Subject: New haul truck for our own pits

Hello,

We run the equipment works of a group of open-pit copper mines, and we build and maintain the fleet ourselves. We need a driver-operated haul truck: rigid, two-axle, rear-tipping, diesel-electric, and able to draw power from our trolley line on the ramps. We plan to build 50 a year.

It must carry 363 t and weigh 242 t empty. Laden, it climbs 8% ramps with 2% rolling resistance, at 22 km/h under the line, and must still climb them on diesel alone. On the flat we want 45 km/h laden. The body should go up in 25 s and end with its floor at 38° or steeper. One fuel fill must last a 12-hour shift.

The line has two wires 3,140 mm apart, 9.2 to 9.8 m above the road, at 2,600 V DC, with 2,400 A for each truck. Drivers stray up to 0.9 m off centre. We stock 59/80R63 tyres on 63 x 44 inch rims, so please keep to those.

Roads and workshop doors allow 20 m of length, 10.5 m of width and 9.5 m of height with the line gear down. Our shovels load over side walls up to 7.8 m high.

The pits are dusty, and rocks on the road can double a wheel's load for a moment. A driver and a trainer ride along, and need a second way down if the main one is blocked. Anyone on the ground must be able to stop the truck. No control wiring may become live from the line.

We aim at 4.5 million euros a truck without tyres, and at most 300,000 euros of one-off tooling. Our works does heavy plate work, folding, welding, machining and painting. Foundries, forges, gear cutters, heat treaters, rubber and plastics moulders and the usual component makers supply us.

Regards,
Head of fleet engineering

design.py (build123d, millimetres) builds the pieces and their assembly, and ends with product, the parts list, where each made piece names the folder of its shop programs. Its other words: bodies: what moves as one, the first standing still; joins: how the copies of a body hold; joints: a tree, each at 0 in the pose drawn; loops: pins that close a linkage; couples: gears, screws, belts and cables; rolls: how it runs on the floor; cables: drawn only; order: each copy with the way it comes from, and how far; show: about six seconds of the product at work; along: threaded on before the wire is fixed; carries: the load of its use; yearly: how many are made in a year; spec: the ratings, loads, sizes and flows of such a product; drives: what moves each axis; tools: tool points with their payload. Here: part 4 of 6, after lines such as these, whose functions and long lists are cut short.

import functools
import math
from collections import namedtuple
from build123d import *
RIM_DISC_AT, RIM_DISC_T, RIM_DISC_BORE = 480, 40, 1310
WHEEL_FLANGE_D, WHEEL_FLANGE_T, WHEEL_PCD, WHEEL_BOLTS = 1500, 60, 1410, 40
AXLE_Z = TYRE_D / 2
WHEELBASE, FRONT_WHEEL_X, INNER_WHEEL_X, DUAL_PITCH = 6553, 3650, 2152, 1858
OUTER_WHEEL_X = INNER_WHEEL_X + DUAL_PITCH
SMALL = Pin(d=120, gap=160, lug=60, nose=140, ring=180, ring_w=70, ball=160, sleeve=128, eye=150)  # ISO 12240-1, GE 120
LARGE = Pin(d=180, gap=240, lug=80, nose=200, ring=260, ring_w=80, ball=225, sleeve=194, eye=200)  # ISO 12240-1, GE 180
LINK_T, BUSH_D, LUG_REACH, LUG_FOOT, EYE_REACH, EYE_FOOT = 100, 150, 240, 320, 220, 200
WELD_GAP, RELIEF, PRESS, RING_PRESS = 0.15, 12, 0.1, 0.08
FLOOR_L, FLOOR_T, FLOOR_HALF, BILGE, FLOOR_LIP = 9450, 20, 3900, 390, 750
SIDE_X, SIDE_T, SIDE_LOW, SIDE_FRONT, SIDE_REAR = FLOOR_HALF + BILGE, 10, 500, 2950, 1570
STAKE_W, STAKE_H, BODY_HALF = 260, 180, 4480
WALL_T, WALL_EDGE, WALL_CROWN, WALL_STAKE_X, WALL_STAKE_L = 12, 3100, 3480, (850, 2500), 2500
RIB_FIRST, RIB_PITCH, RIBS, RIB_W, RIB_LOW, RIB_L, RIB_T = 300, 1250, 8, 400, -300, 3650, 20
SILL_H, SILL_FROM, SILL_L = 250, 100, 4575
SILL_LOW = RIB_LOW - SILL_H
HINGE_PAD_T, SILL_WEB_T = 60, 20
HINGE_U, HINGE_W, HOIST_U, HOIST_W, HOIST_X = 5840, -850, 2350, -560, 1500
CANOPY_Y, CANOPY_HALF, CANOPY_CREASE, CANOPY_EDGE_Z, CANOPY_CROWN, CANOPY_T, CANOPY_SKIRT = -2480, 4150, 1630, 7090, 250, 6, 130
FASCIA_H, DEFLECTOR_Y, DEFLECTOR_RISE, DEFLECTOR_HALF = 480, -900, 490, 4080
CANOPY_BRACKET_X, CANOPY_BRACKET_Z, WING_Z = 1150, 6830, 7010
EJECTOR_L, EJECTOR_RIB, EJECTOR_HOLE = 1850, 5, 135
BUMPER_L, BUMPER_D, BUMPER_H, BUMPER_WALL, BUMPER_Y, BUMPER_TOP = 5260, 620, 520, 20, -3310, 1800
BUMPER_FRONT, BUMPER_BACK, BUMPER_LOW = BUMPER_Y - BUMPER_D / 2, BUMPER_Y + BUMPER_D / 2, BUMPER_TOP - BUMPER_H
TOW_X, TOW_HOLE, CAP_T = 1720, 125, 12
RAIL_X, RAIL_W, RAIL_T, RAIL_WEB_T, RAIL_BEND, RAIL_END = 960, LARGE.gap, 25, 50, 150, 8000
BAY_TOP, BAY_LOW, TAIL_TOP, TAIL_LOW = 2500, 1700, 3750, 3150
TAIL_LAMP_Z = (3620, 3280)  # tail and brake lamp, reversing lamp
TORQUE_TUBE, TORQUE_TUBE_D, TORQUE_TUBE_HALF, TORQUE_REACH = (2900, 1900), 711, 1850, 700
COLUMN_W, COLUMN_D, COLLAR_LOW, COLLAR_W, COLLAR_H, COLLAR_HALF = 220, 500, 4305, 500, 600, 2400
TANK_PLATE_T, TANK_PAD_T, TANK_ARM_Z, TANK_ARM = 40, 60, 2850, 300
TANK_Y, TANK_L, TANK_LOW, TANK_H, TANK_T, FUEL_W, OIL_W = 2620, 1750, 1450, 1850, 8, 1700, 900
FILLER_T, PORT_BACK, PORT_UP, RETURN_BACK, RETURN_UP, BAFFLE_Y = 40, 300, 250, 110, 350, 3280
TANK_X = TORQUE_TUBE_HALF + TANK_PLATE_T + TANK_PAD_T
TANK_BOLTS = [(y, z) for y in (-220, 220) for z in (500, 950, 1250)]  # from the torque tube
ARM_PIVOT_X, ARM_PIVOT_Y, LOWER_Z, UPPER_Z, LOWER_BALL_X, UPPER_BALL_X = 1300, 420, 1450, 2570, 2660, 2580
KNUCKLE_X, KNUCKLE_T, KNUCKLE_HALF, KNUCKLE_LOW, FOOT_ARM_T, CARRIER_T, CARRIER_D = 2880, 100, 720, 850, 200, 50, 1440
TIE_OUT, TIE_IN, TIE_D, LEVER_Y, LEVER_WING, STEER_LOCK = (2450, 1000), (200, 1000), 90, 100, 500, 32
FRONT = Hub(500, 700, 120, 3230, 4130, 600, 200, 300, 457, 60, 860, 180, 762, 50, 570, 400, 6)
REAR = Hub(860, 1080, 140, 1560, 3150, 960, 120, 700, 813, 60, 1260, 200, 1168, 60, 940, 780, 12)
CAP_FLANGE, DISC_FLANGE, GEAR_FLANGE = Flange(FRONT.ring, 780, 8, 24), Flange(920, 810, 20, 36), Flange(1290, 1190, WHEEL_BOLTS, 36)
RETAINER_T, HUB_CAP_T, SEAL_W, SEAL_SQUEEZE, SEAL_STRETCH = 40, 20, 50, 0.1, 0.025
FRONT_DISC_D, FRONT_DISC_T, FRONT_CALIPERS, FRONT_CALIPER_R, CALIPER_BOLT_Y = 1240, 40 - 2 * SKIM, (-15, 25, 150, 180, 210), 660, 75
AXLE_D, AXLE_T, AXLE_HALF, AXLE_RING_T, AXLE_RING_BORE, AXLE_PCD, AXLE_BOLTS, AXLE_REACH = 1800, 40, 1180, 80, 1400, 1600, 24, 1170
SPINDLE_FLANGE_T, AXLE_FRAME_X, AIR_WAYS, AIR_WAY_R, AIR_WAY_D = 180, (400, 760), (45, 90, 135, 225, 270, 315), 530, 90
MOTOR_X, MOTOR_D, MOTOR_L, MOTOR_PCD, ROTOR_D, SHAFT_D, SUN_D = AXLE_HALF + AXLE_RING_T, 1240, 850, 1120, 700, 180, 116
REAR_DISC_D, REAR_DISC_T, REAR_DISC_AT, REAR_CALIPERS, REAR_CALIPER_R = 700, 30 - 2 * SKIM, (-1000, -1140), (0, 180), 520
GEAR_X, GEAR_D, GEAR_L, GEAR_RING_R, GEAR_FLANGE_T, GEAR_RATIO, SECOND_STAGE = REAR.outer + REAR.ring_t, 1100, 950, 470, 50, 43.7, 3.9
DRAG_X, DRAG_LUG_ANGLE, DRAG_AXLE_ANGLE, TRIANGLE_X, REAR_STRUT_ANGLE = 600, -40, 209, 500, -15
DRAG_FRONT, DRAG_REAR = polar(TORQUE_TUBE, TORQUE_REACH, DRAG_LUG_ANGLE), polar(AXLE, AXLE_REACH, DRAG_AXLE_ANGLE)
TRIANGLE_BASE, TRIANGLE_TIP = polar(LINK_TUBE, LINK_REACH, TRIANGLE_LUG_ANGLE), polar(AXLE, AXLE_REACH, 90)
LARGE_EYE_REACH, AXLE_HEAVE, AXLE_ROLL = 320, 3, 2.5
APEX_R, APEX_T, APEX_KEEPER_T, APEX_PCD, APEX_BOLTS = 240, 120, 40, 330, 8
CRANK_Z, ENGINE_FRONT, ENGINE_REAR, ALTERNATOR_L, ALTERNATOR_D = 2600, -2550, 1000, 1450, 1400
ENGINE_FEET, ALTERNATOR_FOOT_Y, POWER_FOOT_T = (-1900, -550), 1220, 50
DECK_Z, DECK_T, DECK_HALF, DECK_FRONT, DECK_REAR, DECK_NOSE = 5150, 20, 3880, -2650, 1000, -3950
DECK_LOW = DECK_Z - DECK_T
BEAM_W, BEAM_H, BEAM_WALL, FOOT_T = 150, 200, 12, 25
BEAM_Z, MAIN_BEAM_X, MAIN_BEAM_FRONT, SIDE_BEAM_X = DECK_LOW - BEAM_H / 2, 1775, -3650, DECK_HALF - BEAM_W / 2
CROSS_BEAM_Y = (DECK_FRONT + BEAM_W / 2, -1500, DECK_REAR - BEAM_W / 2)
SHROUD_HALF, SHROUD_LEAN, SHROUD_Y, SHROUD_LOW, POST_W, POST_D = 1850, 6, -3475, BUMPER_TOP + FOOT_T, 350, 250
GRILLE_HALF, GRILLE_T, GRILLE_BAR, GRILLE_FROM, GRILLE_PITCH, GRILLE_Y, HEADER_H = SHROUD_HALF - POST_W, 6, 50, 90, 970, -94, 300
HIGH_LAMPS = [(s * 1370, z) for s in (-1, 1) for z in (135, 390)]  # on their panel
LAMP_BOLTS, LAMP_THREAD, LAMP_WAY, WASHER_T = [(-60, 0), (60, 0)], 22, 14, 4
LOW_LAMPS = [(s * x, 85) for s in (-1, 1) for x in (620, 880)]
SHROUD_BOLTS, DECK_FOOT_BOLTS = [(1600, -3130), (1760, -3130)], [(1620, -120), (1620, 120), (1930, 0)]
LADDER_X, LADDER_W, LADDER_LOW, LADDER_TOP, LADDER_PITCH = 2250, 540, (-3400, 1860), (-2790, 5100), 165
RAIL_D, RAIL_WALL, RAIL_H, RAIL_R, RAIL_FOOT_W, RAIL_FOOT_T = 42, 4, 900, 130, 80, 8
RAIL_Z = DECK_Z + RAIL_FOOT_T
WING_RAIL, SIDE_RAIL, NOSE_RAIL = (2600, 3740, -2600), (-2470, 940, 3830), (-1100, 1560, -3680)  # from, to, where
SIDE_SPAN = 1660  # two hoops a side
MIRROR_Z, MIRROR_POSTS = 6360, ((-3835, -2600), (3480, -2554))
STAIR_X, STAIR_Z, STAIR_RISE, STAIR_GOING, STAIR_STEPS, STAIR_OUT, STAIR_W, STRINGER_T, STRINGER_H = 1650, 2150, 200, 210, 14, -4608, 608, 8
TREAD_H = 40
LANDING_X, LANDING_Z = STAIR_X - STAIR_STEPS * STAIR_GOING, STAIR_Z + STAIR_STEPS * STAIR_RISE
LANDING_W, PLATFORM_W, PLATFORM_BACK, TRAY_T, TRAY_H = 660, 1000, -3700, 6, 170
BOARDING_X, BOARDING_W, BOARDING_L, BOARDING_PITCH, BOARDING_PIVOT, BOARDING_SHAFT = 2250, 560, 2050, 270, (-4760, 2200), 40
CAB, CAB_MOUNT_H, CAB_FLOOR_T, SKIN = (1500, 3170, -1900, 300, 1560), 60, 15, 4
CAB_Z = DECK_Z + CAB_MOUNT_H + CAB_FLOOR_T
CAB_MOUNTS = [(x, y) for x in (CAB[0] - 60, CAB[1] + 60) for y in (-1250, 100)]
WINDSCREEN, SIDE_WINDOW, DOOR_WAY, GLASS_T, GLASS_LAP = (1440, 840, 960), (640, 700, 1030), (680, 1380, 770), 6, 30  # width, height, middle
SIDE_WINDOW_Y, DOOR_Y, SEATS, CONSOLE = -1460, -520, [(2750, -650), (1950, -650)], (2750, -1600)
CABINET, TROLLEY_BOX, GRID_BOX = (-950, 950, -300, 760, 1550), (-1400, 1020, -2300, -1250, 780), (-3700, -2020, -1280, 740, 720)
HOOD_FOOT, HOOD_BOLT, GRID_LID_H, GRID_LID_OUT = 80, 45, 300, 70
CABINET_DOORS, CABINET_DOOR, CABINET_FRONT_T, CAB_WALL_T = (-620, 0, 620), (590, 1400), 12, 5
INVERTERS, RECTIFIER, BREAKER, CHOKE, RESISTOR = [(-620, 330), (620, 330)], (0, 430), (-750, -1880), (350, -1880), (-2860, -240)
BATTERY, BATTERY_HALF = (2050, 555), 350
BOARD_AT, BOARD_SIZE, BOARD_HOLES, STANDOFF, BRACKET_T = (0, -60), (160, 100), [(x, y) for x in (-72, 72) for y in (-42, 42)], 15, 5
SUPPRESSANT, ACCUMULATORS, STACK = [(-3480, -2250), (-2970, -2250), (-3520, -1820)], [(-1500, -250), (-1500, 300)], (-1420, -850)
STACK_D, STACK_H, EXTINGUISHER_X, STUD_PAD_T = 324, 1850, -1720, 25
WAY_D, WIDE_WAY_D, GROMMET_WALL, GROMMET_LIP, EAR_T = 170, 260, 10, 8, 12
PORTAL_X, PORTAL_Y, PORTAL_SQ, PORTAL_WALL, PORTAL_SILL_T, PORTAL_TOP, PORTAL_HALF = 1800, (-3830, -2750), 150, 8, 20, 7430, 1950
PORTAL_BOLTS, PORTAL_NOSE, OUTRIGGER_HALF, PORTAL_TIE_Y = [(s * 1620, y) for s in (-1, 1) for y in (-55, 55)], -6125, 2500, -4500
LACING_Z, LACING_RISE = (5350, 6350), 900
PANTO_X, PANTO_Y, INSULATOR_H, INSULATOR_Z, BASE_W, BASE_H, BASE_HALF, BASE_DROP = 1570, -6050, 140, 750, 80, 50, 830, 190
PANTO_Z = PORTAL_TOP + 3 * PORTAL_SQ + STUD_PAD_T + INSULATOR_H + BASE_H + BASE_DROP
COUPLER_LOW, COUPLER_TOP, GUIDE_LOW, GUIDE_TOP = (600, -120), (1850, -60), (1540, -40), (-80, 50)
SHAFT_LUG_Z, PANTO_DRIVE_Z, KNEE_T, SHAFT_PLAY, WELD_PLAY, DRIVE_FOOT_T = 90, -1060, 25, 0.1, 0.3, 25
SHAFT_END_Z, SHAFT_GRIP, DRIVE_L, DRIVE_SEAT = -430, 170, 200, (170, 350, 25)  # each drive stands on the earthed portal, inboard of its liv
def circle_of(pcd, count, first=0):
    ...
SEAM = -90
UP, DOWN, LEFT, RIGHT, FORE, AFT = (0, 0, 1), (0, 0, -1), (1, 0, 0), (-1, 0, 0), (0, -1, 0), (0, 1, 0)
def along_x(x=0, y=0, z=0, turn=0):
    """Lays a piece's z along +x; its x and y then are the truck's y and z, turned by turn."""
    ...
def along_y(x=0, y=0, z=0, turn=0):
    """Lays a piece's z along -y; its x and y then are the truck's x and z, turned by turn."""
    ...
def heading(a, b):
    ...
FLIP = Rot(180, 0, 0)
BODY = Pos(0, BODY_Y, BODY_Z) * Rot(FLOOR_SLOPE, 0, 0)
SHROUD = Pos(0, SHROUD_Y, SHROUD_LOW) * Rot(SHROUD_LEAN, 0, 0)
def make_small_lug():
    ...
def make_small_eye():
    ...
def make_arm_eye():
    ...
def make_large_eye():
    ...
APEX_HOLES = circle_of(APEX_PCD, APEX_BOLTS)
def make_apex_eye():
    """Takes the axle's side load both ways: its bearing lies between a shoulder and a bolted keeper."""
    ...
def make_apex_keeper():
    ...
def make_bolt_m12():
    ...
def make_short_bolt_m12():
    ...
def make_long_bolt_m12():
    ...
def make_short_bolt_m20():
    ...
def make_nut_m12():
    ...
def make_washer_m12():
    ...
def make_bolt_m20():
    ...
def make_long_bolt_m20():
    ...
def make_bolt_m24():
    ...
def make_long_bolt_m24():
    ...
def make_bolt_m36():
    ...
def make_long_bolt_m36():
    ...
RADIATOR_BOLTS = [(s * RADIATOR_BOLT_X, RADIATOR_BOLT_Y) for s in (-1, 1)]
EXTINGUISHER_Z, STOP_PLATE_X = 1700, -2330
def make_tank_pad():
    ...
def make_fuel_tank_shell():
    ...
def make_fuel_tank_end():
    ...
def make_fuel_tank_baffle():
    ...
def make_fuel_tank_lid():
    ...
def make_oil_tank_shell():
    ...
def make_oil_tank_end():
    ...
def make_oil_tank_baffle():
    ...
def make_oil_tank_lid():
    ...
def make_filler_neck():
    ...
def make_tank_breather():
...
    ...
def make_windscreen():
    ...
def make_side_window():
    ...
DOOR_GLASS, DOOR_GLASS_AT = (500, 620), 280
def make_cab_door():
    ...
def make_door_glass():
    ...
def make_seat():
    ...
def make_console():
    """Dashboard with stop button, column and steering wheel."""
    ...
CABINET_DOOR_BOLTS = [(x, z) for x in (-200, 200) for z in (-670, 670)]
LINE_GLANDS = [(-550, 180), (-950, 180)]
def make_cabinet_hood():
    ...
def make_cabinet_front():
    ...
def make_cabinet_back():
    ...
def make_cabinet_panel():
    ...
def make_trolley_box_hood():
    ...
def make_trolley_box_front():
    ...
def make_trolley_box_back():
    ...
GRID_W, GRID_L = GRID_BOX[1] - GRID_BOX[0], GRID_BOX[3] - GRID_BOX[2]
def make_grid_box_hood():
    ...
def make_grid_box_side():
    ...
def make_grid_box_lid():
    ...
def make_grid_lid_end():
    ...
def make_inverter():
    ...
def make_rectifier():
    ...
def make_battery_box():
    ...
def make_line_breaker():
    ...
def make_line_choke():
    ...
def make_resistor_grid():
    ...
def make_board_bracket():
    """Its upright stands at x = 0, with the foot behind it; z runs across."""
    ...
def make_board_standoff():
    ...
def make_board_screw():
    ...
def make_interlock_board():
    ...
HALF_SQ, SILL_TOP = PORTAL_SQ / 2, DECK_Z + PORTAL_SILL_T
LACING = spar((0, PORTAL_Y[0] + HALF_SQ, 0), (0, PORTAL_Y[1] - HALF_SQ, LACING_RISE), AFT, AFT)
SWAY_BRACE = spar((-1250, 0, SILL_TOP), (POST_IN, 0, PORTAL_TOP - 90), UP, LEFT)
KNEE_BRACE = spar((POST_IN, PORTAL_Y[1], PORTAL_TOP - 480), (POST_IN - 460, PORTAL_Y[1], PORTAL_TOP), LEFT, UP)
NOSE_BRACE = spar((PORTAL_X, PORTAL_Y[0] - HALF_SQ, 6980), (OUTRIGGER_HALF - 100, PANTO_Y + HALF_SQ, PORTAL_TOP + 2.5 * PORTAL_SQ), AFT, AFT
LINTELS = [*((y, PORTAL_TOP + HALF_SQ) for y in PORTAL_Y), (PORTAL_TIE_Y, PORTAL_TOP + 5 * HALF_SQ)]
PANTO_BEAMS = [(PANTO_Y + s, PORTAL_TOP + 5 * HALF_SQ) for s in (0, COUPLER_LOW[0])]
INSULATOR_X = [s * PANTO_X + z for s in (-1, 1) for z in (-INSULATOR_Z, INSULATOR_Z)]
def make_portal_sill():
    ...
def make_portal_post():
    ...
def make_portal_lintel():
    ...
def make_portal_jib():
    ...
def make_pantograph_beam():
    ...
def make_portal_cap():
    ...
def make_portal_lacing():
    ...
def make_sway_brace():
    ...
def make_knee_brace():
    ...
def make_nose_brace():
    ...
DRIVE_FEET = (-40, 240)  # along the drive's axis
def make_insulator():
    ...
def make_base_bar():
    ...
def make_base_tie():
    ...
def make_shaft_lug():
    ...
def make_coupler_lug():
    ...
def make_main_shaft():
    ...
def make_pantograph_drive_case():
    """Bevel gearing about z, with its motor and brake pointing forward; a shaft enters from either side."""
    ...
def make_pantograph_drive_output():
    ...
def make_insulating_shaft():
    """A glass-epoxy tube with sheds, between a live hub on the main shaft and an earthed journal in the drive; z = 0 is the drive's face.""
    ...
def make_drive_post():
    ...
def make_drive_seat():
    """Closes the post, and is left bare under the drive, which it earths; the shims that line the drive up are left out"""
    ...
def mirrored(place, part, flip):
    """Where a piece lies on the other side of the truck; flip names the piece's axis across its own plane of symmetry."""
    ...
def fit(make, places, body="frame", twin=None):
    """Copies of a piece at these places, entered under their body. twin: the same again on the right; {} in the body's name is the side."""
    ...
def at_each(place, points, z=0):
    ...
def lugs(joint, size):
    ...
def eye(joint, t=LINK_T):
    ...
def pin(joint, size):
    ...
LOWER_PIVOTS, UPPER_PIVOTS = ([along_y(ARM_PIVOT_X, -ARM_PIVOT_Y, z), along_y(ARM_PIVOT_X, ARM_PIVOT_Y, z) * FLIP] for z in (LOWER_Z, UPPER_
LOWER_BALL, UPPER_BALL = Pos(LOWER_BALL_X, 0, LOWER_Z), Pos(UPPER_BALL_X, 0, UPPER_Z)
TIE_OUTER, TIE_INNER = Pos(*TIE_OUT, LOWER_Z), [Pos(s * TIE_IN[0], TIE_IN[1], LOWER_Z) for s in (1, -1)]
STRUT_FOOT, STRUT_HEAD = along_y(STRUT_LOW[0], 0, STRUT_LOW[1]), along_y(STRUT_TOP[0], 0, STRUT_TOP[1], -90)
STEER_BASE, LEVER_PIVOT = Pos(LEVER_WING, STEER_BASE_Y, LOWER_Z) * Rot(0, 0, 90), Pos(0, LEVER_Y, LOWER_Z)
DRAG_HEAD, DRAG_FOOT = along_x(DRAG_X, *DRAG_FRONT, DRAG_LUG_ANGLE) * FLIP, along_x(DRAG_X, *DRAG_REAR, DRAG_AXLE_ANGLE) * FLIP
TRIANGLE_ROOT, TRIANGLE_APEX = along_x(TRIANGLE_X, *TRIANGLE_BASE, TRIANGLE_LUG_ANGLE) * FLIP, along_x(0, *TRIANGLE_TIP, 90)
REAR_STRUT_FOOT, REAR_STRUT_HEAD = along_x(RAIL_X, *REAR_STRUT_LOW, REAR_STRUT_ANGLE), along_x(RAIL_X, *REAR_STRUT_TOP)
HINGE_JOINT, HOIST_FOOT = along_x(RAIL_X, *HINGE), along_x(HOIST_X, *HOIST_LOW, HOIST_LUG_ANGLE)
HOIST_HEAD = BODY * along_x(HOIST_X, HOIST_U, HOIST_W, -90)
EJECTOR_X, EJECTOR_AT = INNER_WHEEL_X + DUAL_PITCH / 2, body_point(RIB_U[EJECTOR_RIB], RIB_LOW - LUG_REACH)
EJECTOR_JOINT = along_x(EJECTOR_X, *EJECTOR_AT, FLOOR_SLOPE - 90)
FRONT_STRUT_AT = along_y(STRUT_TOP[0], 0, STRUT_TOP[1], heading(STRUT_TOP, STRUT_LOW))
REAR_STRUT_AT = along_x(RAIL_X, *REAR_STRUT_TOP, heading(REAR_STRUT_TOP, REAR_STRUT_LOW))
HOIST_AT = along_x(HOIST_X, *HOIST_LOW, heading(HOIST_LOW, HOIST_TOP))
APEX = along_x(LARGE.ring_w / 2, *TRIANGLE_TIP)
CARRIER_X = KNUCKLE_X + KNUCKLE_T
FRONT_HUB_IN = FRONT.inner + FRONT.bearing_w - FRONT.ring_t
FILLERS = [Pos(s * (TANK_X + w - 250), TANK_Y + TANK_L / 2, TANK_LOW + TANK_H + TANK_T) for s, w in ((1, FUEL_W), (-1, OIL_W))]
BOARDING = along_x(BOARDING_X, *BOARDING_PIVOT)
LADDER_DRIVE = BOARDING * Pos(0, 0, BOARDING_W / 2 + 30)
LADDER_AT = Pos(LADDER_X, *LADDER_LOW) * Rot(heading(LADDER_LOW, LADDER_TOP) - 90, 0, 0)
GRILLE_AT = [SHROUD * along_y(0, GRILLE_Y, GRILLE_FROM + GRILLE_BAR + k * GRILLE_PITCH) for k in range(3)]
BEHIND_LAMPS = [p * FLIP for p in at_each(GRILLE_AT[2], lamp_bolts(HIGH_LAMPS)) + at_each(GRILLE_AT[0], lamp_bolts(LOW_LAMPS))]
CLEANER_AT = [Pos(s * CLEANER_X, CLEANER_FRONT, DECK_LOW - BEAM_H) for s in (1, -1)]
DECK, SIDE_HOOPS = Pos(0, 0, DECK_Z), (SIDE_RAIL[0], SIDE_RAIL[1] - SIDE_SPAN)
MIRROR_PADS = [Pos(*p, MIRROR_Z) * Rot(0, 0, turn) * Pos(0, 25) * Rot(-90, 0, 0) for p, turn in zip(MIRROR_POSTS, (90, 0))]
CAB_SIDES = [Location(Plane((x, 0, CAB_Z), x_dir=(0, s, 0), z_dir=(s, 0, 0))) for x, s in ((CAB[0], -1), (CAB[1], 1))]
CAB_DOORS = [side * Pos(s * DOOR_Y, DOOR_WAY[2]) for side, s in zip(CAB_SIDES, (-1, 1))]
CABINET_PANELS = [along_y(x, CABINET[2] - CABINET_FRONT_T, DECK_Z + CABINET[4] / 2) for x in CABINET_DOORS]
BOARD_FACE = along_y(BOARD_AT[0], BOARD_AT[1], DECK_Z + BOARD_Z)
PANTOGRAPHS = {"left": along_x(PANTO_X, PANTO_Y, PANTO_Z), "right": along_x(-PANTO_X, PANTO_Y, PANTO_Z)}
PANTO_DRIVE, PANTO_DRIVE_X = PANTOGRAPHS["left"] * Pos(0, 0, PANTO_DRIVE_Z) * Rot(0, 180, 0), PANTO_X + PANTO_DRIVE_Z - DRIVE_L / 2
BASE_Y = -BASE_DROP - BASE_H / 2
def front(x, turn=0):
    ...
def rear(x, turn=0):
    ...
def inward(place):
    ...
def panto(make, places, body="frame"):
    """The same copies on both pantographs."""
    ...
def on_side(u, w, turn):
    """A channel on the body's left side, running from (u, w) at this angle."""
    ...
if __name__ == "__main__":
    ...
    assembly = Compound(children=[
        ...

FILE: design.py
        # front suspension and steering
        *fit(make_lower_arm, eye(Pos(0, 0, LOWER_Z)), "{} lower arm", "y"),  # Lower arm
        *fit(make_upper_arm, eye(Pos(0, 0, UPPER_Z)), "{} upper arm", "y"),  # Upper arm
        *fit(make_strut_rib, lugs(STRUT_FOOT, SMALL), "{} lower arm", "z"),  # Strut rib
        *fit(make_arm_eye, [eye(j * Rot(0, 0, 180)) for j in LOWER_PIVOTS], "{} lower arm", "y"),  # Arm eye
        *fit(make_arm_eye, [eye(j * Rot(0, 0, 180)) for j in UPPER_PIVOTS], "{} upper arm", "y"),  # Arm eye
        *fit(make_small_eye, [eye(TIE_OUTER), eye(TIE_INNER[0] * Rot(0, 0, 180))], "{} tie rod", "z"),  # Small eye
        *fit(make_tie_rod, along_x(TIE_IN[0] + EYE_REACH, TIE_IN[1], LOWER_Z), "{} tie rod", "x"),  # Tie rod
        *fit(make_lever_plate, lugs(Pos(0, 0, LOWER_Z), SMALL), "lever"),  # Lever plate
        *fit(make_lever_spacer, eye(Pos(0, (LEVER_Y + TIE_IN[1]) / 2, LOWER_Z), SMALL.gap), "lever"),  # Lever spacer
        *fit(make_steering_cylinder_barrel, STEER_BASE, "{} steering cylinder", "y"),  # Steering cylinder barrel
        *fit(make_steering_cylinder_rod, STEER_BASE, "{} steering rod", "y"),  # Steering cylinder rod
        *fit(make_front_strut_barrel, FRONT_STRUT_AT, "{} front strut", "y"),  # Front strut barrel
        *fit(make_front_strut_rod, FRONT_STRUT_AT, "{} front strut rod", "y"),  # Front strut rod
        *fit(make_knuckle_plate, front(KNUCKLE_X), "{} knuckle", "z"),  # Knuckle plate
        *fit(make_knuckle_lug, lugs(UPPER_BALL, SMALL), "{} knuckle", "z"),  # Knuckle lug
        *fit(make_steering_arm, LOWER_BALL * Pos(0, 0, SMALL.gap / 2), "{} knuckle", "z"),  # Steering arm
        *fit(make_foot_arm, LOWER_BALL * Pos(0, 0, -FOOT_DROP), "left knuckle"),  # Foot arm
        *fit(make_right_foot_arm, mirrored(LOWER_BALL, None, "x") * Pos(0, 0, -FOOT_DROP), "right knuckle"),  # Right foot arm
        *fit(make_caliper_carrier, front(CARRIER_X), "{} knuckle", "z"),  # Caliper carrier
        *fit(make_front_spindle_collar, front(FRONT.inner - FRONT.collar_t), "{} knuckle", "y"),  # Front spindle collar
        *fit(make_front_inner_seat, front(FRONT.inner), "{} knuckle", "y"),  # Front inner seat
        *fit(make_front_spindle_seat, front(FRONT.outer), "{} knuckle", "y"),  # Front spindle seat
        *fit(make_front_spindle_tube, front(FRONT.inner + FRONT.bearing_w), "{} knuckle", "y"),  # Front spindle tube
        *fit(make_front_face_seal, front(FRONT.inner - SEAL_W - 5), "{} knuckle", "y"),  # Front face seal
        *fit(make_front_bearing_cone, [inward(front(FRONT.inner + FRONT.bearing_w)), front(FRONT.outer)], "{} knuckle", "y"),  # Front bearing cone
        *fit(make_front_bearing_cup, [inward(front(FRONT.inner + FRONT.bearing_w)), front(FRONT.outer)], "{} front wheel", "y"),  # Front bearing cup
        *fit(make_front_retainer, front(FRONT.outer + FRONT.bearing_w), "{} knuckle", "y"),  # Front retainer
        *fit(make_bolt_m24, at_each(front(FRONT.outer + FRONT.bearing_w + RETAINER_T), retainer_bolts(FRONT)), "{} knuckle", "y"),  # Bolt M24
        *fit(make_front_caliper, [front(CARRIER_X + CARRIER_T, a) for a in FRONT_CALIPERS], "{} knuckle", "y"),  # Front caliper
        *fit(make_bolt_m36, [inward(p) for p in at_each(front(CARRIER_X), turned_by(caliper_bolts(FRONT_CALIPER_R), FRONT_CALIPERS))], "{} knuckle", "y"),  # Bolt M36
        *fit(make_sensor, inward(front(CARRIER_X) * Pos(*SPEED_SENSOR)), "{} knuckle", "y"),  # Sensor
        *fit(make_front_disc_ring, inward(front(FRONT.inner + FRONT.bearing_w)), "{} front wheel", "y"),  # Front disc ring
        *fit(make_front_hub_ring, front(FRONT.outer), "{} front wheel", "y"),  # Front hub ring
        *fit(make_front_hub_barrel, front(FRONT.inner + FRONT.bearing_w), "{} front wheel", "y"),  # Front hub barrel
        *fit(make_front_wheel_flange, front(FRONT_WHEEL_X + RIM_DISC_AT - WHEEL_FLANGE_T), "{} front wheel", "y"),  # Front wheel flange
        *fit(make_front_brake_disc, front(FRONT_HUB_IN - FRONT_DISC_T), "{} front wheel", "y"),  # Front brake disc
        *fit(make_bolt_m36, at_each(inward(front(FRONT_HUB_IN - FRONT_DISC_T)), bolt_circle(DISC_FLANGE)), "{} front wheel", "y"),  # Bolt M36
        *fit(make_hub_cap, front(FRONT.outer + FRONT.ring_t), "{} front wheel", "y"),  # Hub cap
        *fit(make_bolt_m24, at_each(front(FRONT.outer + FRONT.ring_t + HUB_CAP_T), bolt_circle(CAP_FLANGE)), "{} front wheel", "y"),  # Bolt M24
        *fit(make_short_bolt_m20, front(FRONT.outer + FRONT.ring_t + HUB_CAP_T), "{} front wheel", "y"),  # Short bolt M20
        *fit(make_tyre, front(FRONT_WHEEL_X), "{} front wheel", "y"),  # Tyre
        *fit(make_rim, front(FRONT_WHEEL_X), "{} front wheel", "y"),  # Rim
        *fit(make_bolt_m36, at_each(front(FRONT_WHEEL_X + RIM_DISC_AT + RIM_DISC_T), circle_of(WHEEL_PCD, WHEEL_BOLTS)), "{} front wheel", "y"),  # Bolt M36
        # rear axle
        *fit(make_axle_shell, rear(0), "axle"),  # Axle shell
        *fit(make_axle_hatch, rear(0, HATCH_AT - HATCH_ARC / 2 - SEAM), "axle"),  # Axle hatch
        *fit(make_bolt_m20, [rear(z, HATCH_AT + a) * Pos(AXLE_D / 2 + WELD_GAP + HATCH_T, 0) * Rot(0, 90, 0) for a, z in HATCH_BOLTS], "axle"),  # Bolt M20
        *fit(make_axle_ring, rear(AXLE_HALF), "axle", "y"),  # Axle ring
        *fit(make_axle_frame, [rear(x - AXLE_T / 2) for x in AXLE_FRAME_X], "axle", "z"),  # Axle frame
        *fit(make_apex_gusset, along_y(LARGE.gap / 2 + LARGE.lug, WHEELBASE + AXLE_T / 2, AXLE_Z + AXLE_D / 2), "axle", "z"),  # Apex gusset
        *fit(make_axle_lug, lugs(TRIANGLE_APEX, LARGE), "axle"),  # Axle lug
        *fit(make_axle_lug, lugs(DRAG_FOOT, LARGE) + lugs(REAR_STRUT_FOOT, LARGE), "axle", "z"),  # Axle lug
        *fit(make_drag_link, eye(along_x(DRAG_X, *DRAG_FRONT, heading(DRAG_FRONT, DRAG_REAR))), "{} drag link", "z"),  # Drag link
        *fit(make_triangle_link, eye(Pos(0, TRIANGLE_BASE[0] + LARGE_EYE_REACH, TRIANGLE_TIP[1])), "triangle"),  # Triangle link
        *fit(make_large_eye, eye(along_x(TRIANGLE_X, *TRIANGLE_BASE, 180)), "triangle", "y"),  # Large eye
        *fit(make_apex_eye, APEX * Pos(0, 0, -APEX_T), "triangle"),  # Apex eye
        *fit(make_apex_keeper, APEX, "triangle"),  # Apex keeper
        *fit(make_long_bolt_m20, at_each(APEX, APEX_HOLES, APEX_KEEPER_T), "triangle"),  # Long bolt M20
        *fit(make_rear_strut_barrel, REAR_STRUT_AT, "{} rear strut", "y"),  # Rear strut barrel
        *fit(make_rear_strut_rod, REAR_STRUT_AT, "{} rear strut rod", "y"),  # Rear strut rod
        *fit(make_spindle_flange, rear(MOTOR_X), "axle", "y"),  # Spindle flange
        *fit(make_long_bolt_m36, at_each(rear(MOTOR_X + SPINDLE_FLANGE_T), circle_of(AXLE_PCD, AXLE_BOLTS)), "axle", "y"),  # Long bolt M36
        *fit(make_rear_spindle_collar, rear(REAR.inner - REAR.collar_t), "axle", "y"),  # Rear spindle collar
        *fit(make_rear_inner_seat, rear(REAR.inner), "axle", "y"),  # Rear inner seat
        *fit(make_rear_spindle_seat, rear(REAR.outer), "axle", "y"),  # Rear spindle seat
        *fit(make_rear_spindle_tube, rear(REAR.inner + REAR.bearing_w), "axle", "y"),  # Rear spindle tube
        *fit(make_wheel_motor_stator, rear(MOTOR_X), "axle", "y"),  # Wheel motor stator
        *fit(make_long_bolt_m24, at_each(rear(MOTOR_X + SPINDLE_FLANGE_T), MOTOR_TAPS), "axle", "y"),  # Long bolt M24
        *fit(make_wheel_motor_rotor, rear(MOTOR_X), "{} rotor", "y"),  # Wheel motor rotor
        *fit(make_rear_brake_disc, [rear(MOTOR_X + z) for z in REAR_DISC_AT], "{} rotor", "y"),  # Rear brake disc
        *fit(make_rear_caliper, [rear(MOTOR_X, a) for a in REAR_CALIPERS], "axle", "y"),  # Rear caliper
        *fit(make_bolt_m24, [inward(p) for p in at_each(rear(MOTOR_X - MOTOR_L - 30), MOTOR_BRAKE_TAPS)], "axle", "y"),  # Bolt M24
        *fit(make_rear_face_seal, rear(REAR.inner - SEAL_W - 5), "axle", "y"),  # Rear face seal
        *fit(make_rear_bearing_cone, [inward(rear(REAR.inner + REAR.bearing_w)), rear(REAR.outer)], "axle", "y"),  # Rear bearing cone

        *fit(make_rear_bearing_cup, [inward(rear(REAR.inner + REAR.bearing_w)), rear(REAR.outer)], "{} rear wheel", "y"),  # Rear bearing cup
        *fit(make_rear_retainer, rear(REAR.outer + REAR.bearing_w), "axle", "y"),  # Rear retainer
        *fit(make_bolt_m24, at_each(rear(REAR.outer + REAR.bearing_w + RETAINER_T), retainer_bolts(REAR)), "axle", "y"),  # Bolt M24
        *fit(make_rear_seal_ring, inward(rear(REAR.inner + REAR.bearing_w)), "{} rear wheel", "y"),  # Rear seal ring
        *fit(make_rear_hub_ring, rear(REAR.outer), "{} rear wheel", "y"),  # Rear hub ring
        *fit(make_rear_hub_barrel, rear(REAR.inner + REAR.bearing_w), "{} rear wheel", "y"),  # Rear hub barrel
        *fit(make_rear_wheel_flange, rear(INNER_WHEEL_X + RIM_DISC_AT - WHEEL_FLANGE_T), "{} rear wheel", "y"),  # Rear wheel flange
        *fit(make_final_drive_housing, rear(GEAR_X), "{} rear wheel", "y"),  # Final drive housing
        *fit(make_final_drive_carrier, rear(GEAR_X), "axle", "y"),  # Final drive carrier
        *fit(make_final_drive_first_stage, rear(GEAR_X), "{} first stage", "y"),  # Final drive first stage
        *fit(make_final_drive_sun_shaft, rear(GEAR_X), "{} rotor", "y"),  # Final drive sun shaft
        *fit(make_bolt_m36, at_each(rear(GEAR_X + GEAR_FLANGE_T), bolt_circle(GEAR_FLANGE)), "{} rear wheel", "y"),  # Bolt M36
        *fit(make_tyre, [rear(INNER_WHEEL_X), inward(rear(OUTER_WHEEL_X))], "{} rear wheel", "y"),  # Tyre
        *fit(make_rim, [rear(INNER_WHEEL_X), inward(rear(OUTER_WHEEL_X))], "{} rear wheel", "y"),  # Rim
        *fit(make_bolt_m36, [p for x in (INNER_WHEEL_X + RIM_DISC_AT + RIM_DISC_T, OUTER_WHEEL_X - RIM_DISC_AT) for p in at_each(rear(x), circle_of(WHEEL_PCD, WHEEL_BOLTS))], "{} rear wheel", "y"),  # Bolt M36
        # power module and tanks
        *fit(make_engine, Pos(0, 0, CRANK_Z)),  # Engine
        *fit(make_alternator, Pos(0, 0, CRANK_Z)),  # Alternator
        *fit(make_bolt_m24, [Pos(RAIL_X, y, BAY_TOP + POWER_FOOT_T) for y in (*ENGINE_FEET, ALTERNATOR_FOOT_Y)], twin="y"),  # Bolt M24
        *fit(make_pump_drive, along_y(0, ENGINE_REAR + ALTERNATOR_L, CRANK_Z) * Rot(0, 180, 0)),  # Pump drive
        *fit(make_bolt_m24, at_each(along_y(0, ENGINE_REAR + ALTERNATOR_L + 30, CRANK_Z) * Rot(0, 180, 0), PUMP_BOLTS)),  # Bolt M24
        *fit(make_radiator, Pos(0, 0, BUMPER_TOP)),  # Radiator
        *fit(make_bolt_m20, at_each(Pos(), RADIATOR_BOLTS, BUMPER_TOP + FOOT_T)),  # Bolt M20
        *fit(make_tank_pad, along_x(TANK_X - TANK_PAD_T, *TORQUE_TUBE), twin="z"),  # Tank pad
        *fit(make_bolt_m36, [inward(p) for p in at_each(along_x(TORQUE_TUBE_HALF, *TORQUE_TUBE), TANK_BOLTS)], twin="y"),  # Bolt M36
        *fit(make_fuel_tank_shell, along_y(TANK_X, TANK_Y + TANK_L, TANK_LOW)),  # Fuel tank shell
        *fit(make_fuel_tank_end, [along_y(TANK_X, y, TANK_LOW) for y in (TANK_Y, TANK_Y + TANK_L + TANK_T)]),  # Fuel tank end
        *fit(make_fuel_tank_baffle, along_y(TANK_X, BAFFLE_Y, TANK_LOW)),  # Fuel tank baffle
        *fit(make_fuel_tank_lid, Pos(TANK_X, TANK_Y, TANK_LOW + TANK_H)),  # Fuel tank lid
        *fit(make_oil_tank_shell, along_y(-TANK_X, TANK_Y + TANK_L, TANK_LOW)),  # Oil tank shell
        *fit(make_oil_tank_end, [along_y(-TANK_X - OIL_W, y, TANK_LOW) for y in (TANK_Y, TANK_Y + TANK_L + TANK_T)]),  # Oil tank end
        *fit(make_oil_tank_baffle, along_y(-TANK_X - OIL_W, BAFFLE_Y, TANK_LOW)),  # Oil tank baffle
        *fit(make_oil_tank_lid, Pos(-TANK_X, TANK_Y + TANK_L, TANK_LOW + TANK_H) * Rot(0, 0, 180)),  # Oil tank lid
        *fit(make_filler_neck, FILLERS),  # Filler neck
        *fit(make_tank_breather, [p * Pos(0, 0, FILLER_T) for p in FILLERS]),  # Tank breather
        # body and hoist
        *fit(make_floor_half, BODY * along_y(0, FLOOR_L), "body", "z"),  # Floor half
        *fit(make_body_side, BODY * along_x(SIDE_X), "body", "z"),  # Body side
        *fit(make_front_wall, BODY * along_y(), "body"),  # Front wall
        *fit(make_top_rail, on_side(40, SIDE_FRONT - STAKE_W / 2 - 10, TOP_SLOPE), "body", "x"),  # Top rail
        *fit(make_belt_rail, on_side(STAKE_U[0] + STAKE_W / 2, SIDE_LOW + STAKE_W / 2 + 20, 0), "body", "x"),  # Belt rail
        *fit(make_front_stake, on_side(STAKE_U[0], SIDE_LOW + 10, 90), "body", "x"),  # Front stake
        *fit(make_rear_stake, on_side(STAKE_U[1], SIDE_LOW + 10, 90), "body", "x"),  # Rear stake
        *fit(make_wall_stake, [BODY * Pos(x, -WALL_T - STAKE_H, 300) for x in WALL_STAKE_X], "body", "x"),  # Wall stake
        *fit(make_floor_rib, [BODY * along_x(0, u, (RIB_LOW - FLOOR_T) / 2) for u in RIB_U], "body", "x"),  # Floor rib
        *fit(make_rib_cap, [BODY * along_x(RIB_L, u, (RIB_LOW - FLOOR_T) / 2) for u in RIB_U], "body", "z"),  # Rib cap
        *fit(make_body_sill, [BODY * along_y(RAIL_X, SILL_FROM + k * SILL_L, RIB_LOW - SILL_H / 2) for k in (1, 2)], "body", "x"),  # Body sill
        *fit(make_sill_cap, [BODY * along_y(RAIL_X, u, RIB_LOW - SILL_H / 2) for u in (SILL_FROM, SILL_FROM + 2 * SILL_L + CAP_T)], "body", "z"),  # Sill cap
        *fit(make_sill_web, [BODY * along_x(RAIL_X - SILL_WEB_T / 2, u + RIB_W / 2, RIB_LOW) for u in RIB_U[:-1]], "body", "z"),  # Sill web
        *fit(make_hinge_pad, BODY * Pos(RAIL_X, HINGE_U, SILL_LOW - HINGE_PAD_T), "body", "x"),  # Hinge pad
        *fit(make_hinge_eye, eye(BODY * along_x(RAIL_X, HINGE_U, HINGE_W, -90)), "body", "y"),  # Hinge eye
        *fit(make_hoist_lug, lugs(HOIST_HEAD, LARGE), "body", "z"),  # Hoist lug
        *fit(make_small_lug, lugs(EJECTOR_JOINT, SMALL), "body", "z"),  # Small lug
        *fit(make_rock_ejector, eye(along_x(EJECTOR_X, *EJECTOR_AT, -90) * Pos((EJECTOR_HOLE - SMALL.d) / 2, 0), SMALL.lug), "{} ejector", "z"),  # Rock ejector
        *fit(make_canopy_rear_panel, along_y(), "body"),  # Canopy rear panel
        *fit(make_canopy_front_panel, along_y(), "body"),  # Canopy front panel
        *fit(make_fascia, along_y(0, CANOPY_Y + CANOPY_T), "body"),  # Fascia
        *fit(make_deflector, Pos(0, *DEFLECTOR_FOOT) * Rot(DEFLECTOR_SLOPE, 0, 0) * along_y(), "body"),  # Deflector
        *fit(make_deflector_back, along_y(0, DEFLECTOR_Y + CANOPY_T), "body"),  # Deflector back
        *fit(make_deflector_cheek, along_x(DEFLECTOR_HALF), "body", "z"),  # Deflector cheek
        *fit(make_canopy_bracket, along_x(CANOPY_BRACKET_X), "body", "z"),  # Canopy bracket
        *fit(make_canopy_wing, Pos(0, 0, WING_Z), "body", "z"),  # Canopy wing
        *fit(make_hoist_cylinder_barrel, HOIST_AT, "{} hoist barrel", "y"),  # Hoist cylinder barrel
        *fit(make_hoist_cylinder_stage, HOIST_AT, "{} hoist stage", "y"),  # Hoist cylinder stage
        *fit(make_hoist_cylinder_rod, HOIST_AT, "{} hoist rod", "y"),  # Hoist cylinder rod
        *fit(make_sensor, [pin(HINGE_JOINT, LARGE) * Pos(-120, -220), LEVER_PIVOT * Pos(0, -420, LINK_T / 2)]),  # Sensor
        # shroud, decks and stairs
        *fit(make_shroud_foot, Pos(0, 0, BUMPER_TOP), twin="z"),  # Shroud foot
        *fit(make_deck_foot, Pos(0, 0, COLLAR_LOW + COLLAR_H), twin="z"),  # Deck foot
        *fit(make_bolt_m20, at_each(Pos(), SHROUD_BOLTS, SHROUD_LOW) + at_each(Pos(), DECK_FOOT_BOLTS, DECK_LOW - BEAM_H), twin="y"),  # Bolt M20
        *fit(make_shroud_post, SHROUD * Pos(SHROUD_HALF - POST_W / 2, 0, 0) * Rot(0, 0, 90), twin="y"),  # Shroud post
        *fit(make_shroud_header, SHROUD * along_x(-GRILLE_HALF, 0, GRILLE_FROM + 3 * GRILLE_PITCH + HEADER_H / 2)),  # Shroud header
        *fit(make_shroud_side, along_x(SHROUD_HALF), twin="z"),  # Shroud side
        *fit(make_grille_bar, [SHROUD * along_x(-GRILLE_HALF, GRILLE_Y - 3, GRILLE_FROM + GRILLE_BAR / 2 + k * GRILLE_PITCH) for k in range(3)]),  # Grille bar
        *fit(make_lower_grille, GRILLE_AT[0]),  # Lower grille
        *fit(make_middle_grille, GRILLE_AT[1]),  # Middle grille
        *fit(make_upper_grille, GRILLE_AT[2]),  # Upper grille
        *fit(make_headlamp, at_each(GRILLE_AT[2], HIGH_LAMPS[::2], GRILLE_T) + at_each(GRILLE_AT[0], LOW_LAMPS[::2], GRILLE_T)),  # Headlamp
        *fit(make_fog_lamp, at_each(GRILLE_AT[2], HIGH_LAMPS[1::2], GRILLE_T) + at_each(GRILLE_AT[0], LOW_LAMPS[1::2], GRILLE_T)),  # Fog lamp
        *fit(make_washer_m12, BEHIND_LAMPS),  # Washer M12
        *fit(make_bolt_m12, [p * Pos(0, 0, WASHER_T) for p in BEHIND_LAMPS]),  # Bolt M12
        *fit(make_reversing_lamp, along_y(RAIL_X, RAIL_END + RAIL_T, TAIL_LAMP_Z[1]) * FLIP, twin="x"),  # Reversing lamp
        *fit(make_tail_lamp, along_y(RAIL_X, RAIL_END + RAIL_T, TAIL_LAMP_Z[0]) * FLIP, twin="x"),  # Tail lamp
        *fit(make_deck_plate, Pos(0, 0, DECK_LOW)),  # Deck plate
        *fit(make_main_beam, along_y(MAIN_BEAM_X, DECK_REAR, BEAM_Z), twin="x"),  # Main beam
        *fit(make_side_beam, along_y(SIDE_BEAM_X, DECK_REAR, BEAM_Z), twin="x"),  # Side beam
        *fit(make_cross_beam, [along_x(BEAM_W / 2 - MAIN_BEAM_X, y, BEAM_Z) for y in CROSS_BEAM_Y[::2]]),  # Cross beam
        *fit(make_outrigger, [along_x(MAIN_BEAM_X + BEAM_W / 2, y, BEAM_Z) for y in CROSS_BEAM_Y], twin="x"),  # Outrigger
        *fit(make_beam_cap, along_y(SIDE_BEAM_X, DECK_FRONT, BEAM_Z), twin="x"),  # Beam cap
        *fit(make_indicator, along_y(SIDE_BEAM_X, DECK_FRONT - CAP_T, BEAM_Z), twin="x"),  # Indicator
        *fit(make_cleaner_guard, along_x(DECK_HALF), twin="z"),  # Cleaner guard
        *fit(make_mudguard, along_x(2900), twin="z"),  # Mudguard
        *fit(make_air_cleaner, CLEANER_AT[0], twin="x"),  # Air cleaner
        *fit(make_bolt_m12, [p * FLIP for p in at_each(CLEANER_AT[0], CLEANER_EARS, -EAR_T)], twin="y"),  # Bolt M12
        *fit(make_number_display, [p * along_y(0, 0, DISPLAY_Z) for p in CLEANER_AT]),  # Number display
        *fit(make_side_ladder, LADDER_AT, twin="x"),  # Side ladder
        *fit(make_ladder_stay, [Pos(SHROUD_HALF + 10 - LADDER_X, 0, 0) * LADDER_AT * along_x(0, 70, z) for z in (300, 2900)], twin="x"),  # Ladder stay
        *fit(make_ladder_handrail, LADDER_AT * Location(Plane((LADDER_W / 2 - 40, 0, 300), x_dir=UP, z_dir=LEFT)), twin="z"),  # Ladder handrail
        *fit(make_wing_rail_foot, DECK * Pos(0, WING_RAIL[2]), twin="z"),  # Wing rail foot
        *fit(make_side_rail_foot, DECK * Pos(SIDE_RAIL[2], 0) * Rot(0, 0, 90), twin="z"),  # Side rail foot
        *fit(make_nose_rail_foot, DECK * Pos(0, NOSE_RAIL[2])),  # Nose rail foot
        *fit(make_wing_handrail, along_y(WING_RAIL[0], WING_RAIL[2], RAIL_Z), twin="z"),  # Wing handrail
        *fit(make_wing_knee_rail, along_x(WING_RAIL[0] + RAIL_D / 2, WING_RAIL[2], RAIL_Z + RAIL_H / 2), twin="x"),  # Wing knee rail
        *fit(make_side_handrail, [along_x(SIDE_RAIL[2], y, RAIL_Z) for y in SIDE_HOOPS], twin="z"),  # Side handrail
        *fit(make_side_knee_rail, [along_y(SIDE_RAIL[2], y + SIDE_SPAN - RAIL_D / 2, RAIL_Z + RAIL_H / 2) for y in SIDE_HOOPS], twin="x"),  # Side knee rail
        *fit(make_nose_handrail, along_y(NOSE_RAIL[0], NOSE_RAIL[2], RAIL_Z)),  # Nose handrail
        *fit(make_nose_knee_rail, along_x(NOSE_RAIL[0] + RAIL_D / 2, NOSE_RAIL[2], RAIL_Z + RAIL_H / 2)),  # Nose knee rail
        *fit(make_mirror_post, [Pos(*p, RAIL_Z) * Rot(0, 0, turn) for p, turn in zip(MIRROR_POSTS, (90, 0))]),  # Mirror post
        *fit(make_stud_pad, MIRROR_PADS),  # Stud pad
        *fit(make_mirror, [p * Pos(0, 0, STUD_PAD_T) for p in MIRROR_PADS]),  # Mirror
        *fit(make_stack_flange, DECK * Pos(*STACK)),  # Stack flange
        *fit(make_exhaust_stack, DECK * Pos(*STACK, DECK_T)),  # Exhaust stack
        *fit(make_landing, along_y(LANDING_X - LANDING_W / 2, STAIR_OUT + STAIR_W + 40, LANDING_Z, 180)),  # Landing
        *fit(make_platform, along_y(STAIR_X + PLATFORM_W / 2, PLATFORM_BACK, STAIR_Z, 180)),  # Platform
        *fit(make_landing_bracket, [along_x(x) for x in (-1810, -1560)]),  # Landing bracket
        *fit(make_platform_bracket, [along_x(x) for x in (1700, 1800)]),  # Platform bracket
        *fit(make_platform_rib, [along_y(1820, y, STAIR_Z - TRAY_T) for y in (-4200, -3780)]),  # Platform rib
        *fit(make_stringer, [along_y(STAIR_X, STAIR_OUT + y, STAIR_Z) for y in (STRINGER_T, STAIR_W)]),  # Stringer
        *fit(make_stair_tread, [along_y(STAIR_X - k * STAIR_GOING, STAIR_OUT + STAIR_W - STRINGER_T, STAIR_Z + k * STAIR_RISE - TREAD_H / 2) for k in range(1, STAIR_STEPS)]),  # Stair tread
        *fit(make_stair_handrail, [along_y(STAIR_X, y, STAIR_Z) for y in (STAIR_OUT - RAIL_D / 2, STAIR_OUT + STAIR_W + RAIL_D / 2)]),  # Stair handrail
        *fit(make_stair_stanchion, [Pos(STAIR_X - run, STAIR_OUT - RAIL_D / 2, STAIR_Z + run * STAIR_SLOPE - 60) for run in (1000, 1900)]),  # Stair stanchion
        *fit(make_landing_handrail, [along_y(LANDING_X - LANDING_W + 60, STAIR_OUT + 30, LANDING_Z), along_x(LANDING_X - LANDING_W + 45, STAIR_OUT + 85, LANDING_Z)]),  # Landing handrail
        *fit(make_platform_handrail, along_x(STAIR_X + PLATFORM_W - 45, STAIR_OUT + 60, STAIR_Z)),  # Platform handrail
        *fit(make_platform_knee_rail, along_y(STAIR_X + PLATFORM_W - 45, PLATFORM_BACK - 60 - RAIL_D / 2, STAIR_Z + RAIL_H / 2)),  # Platform knee rail
        *fit(make_gate_rail, along_y(STAIR_X + PLATFORM_W - 45 + RAIL_D / 2, STAIR_OUT + 60, STAIR_Z + 60)),  # Gate rail
        *fit(make_toe_board, along_y(0, STAIR_OUT)),  # Toe board
        *fit(make_boarding_lug, [BOARDING * Pos(0, 0, z) for z in (BOARDING_W / 2 + 10, -BOARDING_W / 2 - 30)]),  # Boarding lug
        *fit(make_boarding_ladder, Pos(BOARDING_X, BOARDING_PIVOT[0] - 90, BOARDING_PIVOT[1] - 60), "boarding ladder"),  # Boarding ladder
        *fit(make_ladder_drive_case, LADDER_DRIVE),  # Ladder drive case
        *fit(make_ladder_drive_output, LADDER_DRIVE, "boarding ladder"),  # Ladder drive output
        *fit(make_boarding_shaft, LADDER_DRIVE * Pos(0, 0, -BOARDING_W - 60), "boarding ladder"),  # Boarding shaft
        *fit(make_bolt_m12, at_each(LADDER_DRIVE, LADDER_DRIVE_BOLTS, 10)),  # Bolt M12
        *fit(make_stop_station, along_y(STOP_PLATE_X, BUMPER_FRONT, BUMPER_TOP - BUMPER_H / 2)),  # Stop station
        *fit(make_extinguisher, Pos(EXTINGUISHER_X, BUMPER_FRONT - 85, EXTINGUISHER_Z - 40)),  # Extinguisher
        # on the deck
        *fit(make_grommet, [*at_each(DECK, WAYS.values()), Pos(*WAYS["cab"], CAB_Z), *(along_y(x, TROLLEY_BOX[2] - SKIN, DECK_Z + z) for x, z in LINE_GLANDS)]),  # Grommet
        *fit(make_wide_grommet, DECK * Pos(*DECK_WAYS["battery"][:2])),  # Wide grommet
        *fit(make_cab_mount, at_each(DECK, CAB_MOUNTS)),  # Cab mount
        *fit(make_cab_floor, Pos(0, 0, CAB_Z - CAB_FLOOR_T)),  # Cab floor
        *fit(make_cab_wall, Pos(CAB[0], CAB[2], CAB_Z)),  # Cab wall
        *fit(make_cab_back, along_y(CAB[0], CAB[3] + 5, CAB_Z)),  # Cab back
        *fit(make_cab_roof, along_x(CAB[0], CAB[2], CAB_Z + CAB_H)),  # Cab roof
        *fit(make_cab_foot, [Pos(x, y, CAB_Z) * Rot(0, 0, 180 * (x > CAB[0])) for x, y in CAB_MOUNTS]),  # Cab foot
        *fit(make_bolt_m20, at_each(Pos(), CAB_MOUNTS, CAB_Z + 10)),  # Bolt M20
        *fit(make_windscreen, along_y(CAB[0] + CAB_W / 2, CAB[2], CAB_Z + WINDSCREEN[2])),  # Windscreen
        *fit(make_side_window, [side * Pos(s * SIDE_WINDOW_Y, SIDE_WINDOW[2]) for side, s in zip(CAB_SIDES, (-1, 1))]),  # Side window
        *fit(make_cab_door, CAB_DOORS),  # Cab door
        *fit(make_door_glass, [p * Pos(0, DOOR_GLASS_AT, 12) for p in CAB_DOORS]),  # Door glass
        *fit(make_long_bolt_m12, [p for door in CAB_DOORS for p in at_each(door, DOOR_BOLTS, 12)]),  # Long bolt M12
        *fit(make_nut_m12, [p * FLIP for door in CAB_DOORS for p in at_each(door, DOOR_BOLTS, -CAB_WALL_T)]),  # Nut M12
        *fit(make_bolt_m12, at_each(Pos(), STOOL_BOLTS, CAB_Z + 10)),  # Bolt M12
        *fit(make_seat, at_each(Pos(), SEATS, CAB_Z)),  # Seat
        *fit(make_console, Pos(*CONSOLE, CAB_Z)),  # Console
        *fit(make_inverter, at_each(DECK, INVERTERS)),  # Inverter
        *fit(make_rectifier, DECK * Pos(*RECTIFIER)),  # Rectifier
        *fit(make_battery_box, DECK * Pos(*BATTERY)),  # Battery box
        *fit(make_line_breaker, DECK * Pos(*BREAKER)),  # Line breaker
        *fit(make_line_choke, DECK * Pos(*CHOKE)),  # Line choke
        *fit(make_resistor_grid, DECK * Pos(*RESISTOR)),  # Resistor grid
        *fit(make_suppressant_cylinder, at_each(DECK, SUPPRESSANT)),  # Suppressant cylinder
        *fit(make_accumulator, at_each(DECK, ACCUMULATORS)),  # Accumulator
        *fit(make_bolt_m20, at_each(DECK, UNIT_BOLTS, 20) + at_each(DECK, SILL_BOLTS, PORTAL_SILL_T)),  # Bolt M20
        *fit(make_short_bolt_m20, at_each(DECK, HOOD_BOLTS, SKIN)),  # Short bolt M20
        *fit(make_board_bracket, along_x(*BOARD_AT, DECK_Z)),  # Board bracket
        *fit(make_board_standoff, at_each(BOARD_FACE, BOARD_HOLES)),  # Board standoff
        *fit(make_interlock_board, BOARD_FACE * Pos(0, 0, STANDOFF)),  # Interlock board
        *fit(make_board_screw, at_each(BOARD_FACE, BOARD_HOLES, STANDOFF + 1.6)),  # Board screw
        *fit(make_cabinet_hood, along_y(CABINET[0], CABINET[3], DECK_Z)),  # Cabinet hood
        *fit(make_cabinet_front, along_y(0, CABINET[2], DECK_Z)),  # Cabinet front
        *fit(make_cabinet_back, along_y(0, CABINET[3] + SKIN, DECK_Z)),  # Cabinet back
        *fit(make_cabinet_panel, CABINET_PANELS),  # Cabinet panel
        *fit(make_bolt_m12, at_each(DECK, BOARD_BOLTS, BRACKET_T)),  # Bolt M12
        *fit(make_short_bolt_m12, [p for panel in CABINET_PANELS for p in at_each(panel, CABINET_DOOR_BOLTS, SKIN)]),  # Short bolt M12
        *fit(make_trolley_box_hood, along_y(TROLLEY_BOX[0], TROLLEY_BOX[3], DECK_Z)),  # Trolley box hood
        *fit(make_trolley_box_front, along_y(0, TROLLEY_BOX[2], DECK_Z)),  # Trolley box front
        *fit(make_trolley_box_back, along_y(0, TROLLEY_BOX[3] + SKIN, DECK_Z)),  # Trolley box back
        *fit(make_grid_box_hood, along_x(GRID_BOX[0], GRID_BOX[2], DECK_Z)),  # Grid box hood
        *fit(make_grid_box_side, [along_x(x, GRID_BOX[2], DECK_Z) for x in (GRID_BOX[0] - SKIN, GRID_BOX[1])]),  # Grid box side
        *fit(make_grid_lid_end, [along_x(x, GRID_BOX[2] + GRID_L / 2, DECK_Z + GRID_BOX[4]) for x in (GRID_BOX[0] - 2 * SKIN, GRID_BOX[1] + SKIN)]),  # Grid lid end
        *fit(make_grid_box_lid, along_x(GRID_BOX[0] - SKIN, GRID_BOX[2] + GRID_L / 2, DECK_Z + GRID_BOX[4] + GRID_LID_H, 180)),  # Grid box lid
        # trolley portal
        *fit(make_portal_sill, [DECK * Pos(0, y) for y in PORTAL_Y]),  # Portal sill
        *fit(make_portal_post, [Pos(PORTAL_X, y, SILL_TOP) for y in PORTAL_Y], twin="x"),  # Portal post

        *fit(make_portal_lintel, [along_x(-PORTAL_HALF, *p) for p in LINTELS]),  # Portal lintel
        *fit(make_portal_jib, along_y(PORTAL_X, PORTAL_Y[1] + HALF_SQ, PORTAL_TOP + 3 * HALF_SQ), twin="x"),  # Portal jib
        *fit(make_pantograph_beam, [along_x(-OUTRIGGER_HALF, *p) for p in PANTO_BEAMS]),  # Pantograph beam
        *fit(make_portal_cap, [*(along_x(PORTAL_HALF, *p) for p in LINTELS), *(along_x(OUTRIGGER_HALF, *p) for p in PANTO_BEAMS)], twin="z"),  # Portal cap
        *fit(make_portal_cap, [along_y(PORTAL_X, y, PORTAL_TOP + 3 * HALF_SQ) for y in (PORTAL_NOSE, PORTAL_Y[1] + HALF_SQ + CAP_T)], twin="z"),  # Portal cap
        *fit(make_portal_lacing, [Pos(PORTAL_X, 0, z) * flip * Pos(27, 0, 0) * LACING.place for z in LACING_Z for flip in (Pos(), Pos(0, sum(PORTAL_Y), 0) * Rot(0, 0, 180))], twin="y"),  # Portal lacing
        *fit(make_sway_brace, [Pos(0, PORTAL_Y[0], 0) * Rot(0, 0, turn) * Pos(0, 20, 0) * SWAY_BRACE.place for turn in (0, 180)]),  # Sway brace
        *fit(make_knee_brace, KNEE_BRACE.place, twin="y"),  # Knee brace
        *fit(make_nose_brace, NOSE_BRACE.place, twin="y"),  # Nose brace
        *fit(make_stud_pad, [Pos(x, y, z + HALF_SQ) for y, z in PANTO_BEAMS for x in INSULATOR_X]),  # Stud pad
        *fit(make_drive_post, Pos(PANTO_DRIVE_X, PANTO_Y, PANTO_BEAMS[0][1] + HALF_SQ), twin="x"),  # Drive post
        *fit(make_drive_seat, Pos(PANTO_DRIVE_X, PANTO_Y, PANTO_Z - BASE_DROP - DRIVE_SEAT[2]) * Rot(0, 0, 90), twin="y"),  # Drive seat
        # pantographs
        *panto(make_insulator, [Pos(s, -BASE_DROP - BASE_H - INSULATOR_H, z) * Rot(-90, 0, 0) for s in (0, COUPLER_LOW[0]) for z in (-INSULATOR_Z, INSULATOR_Z)]),  # Insulator
        *panto(make_long_bolt_m20, [Pos(s, -BASE_DROP, z) * Rot(-90, 0, 0) for s in (0, COUPLER_LOW[0]) for z in (-INSULATOR_Z, INSULATOR_Z)]),  # Long bolt M20
        *panto(make_base_bar, [Pos(s, -BASE_DROP - BASE_H) * Rot(-90, 0, 0) for s in (0, COUPLER_LOW[0])]),  # Base bar
        *panto(make_base_tie, [Pos(BASE_W / 2, BASE_Y, z) * Rot(0, 90, 0) for z in (-600, 600)]),  # Base tie
        *panto(make_shaft_lug, [Pos(0, 0, z) for z in (SHAFT_LUG_Z, -SHAFT_LUG_Z - 20)]),  # Shaft lug
        *panto(make_coupler_lug, Pos(*COUPLER_LOW, -KNEE_T / 2)),  # Coupler lug
        *fit(make_pantograph_drive_case, PANTO_DRIVE, twin="z"),  # Pantograph drive case
        *fit(make_bolt_m20, [PANTO_DRIVE * Pos(0, DRIVE_FOOT_T - BASE_DROP, z) * Rot(-90, 0, 0) for z in DRIVE_FEET], twin="y"),  # Bolt M20
        *fit(make_pantograph_drive_output, PANTO_DRIVE, "{} lower boom", "y"),  # Pantograph drive output
        *fit(make_insulating_shaft, PANTO_DRIVE, "{} lower boom", "y"),  # Insulating shaft
        *fit(make_main_shaft, PANTOGRAPHS["left"] * Pos(0, 0, SHAFT_END_Z), "{} lower boom", "y"),  # Main shaft
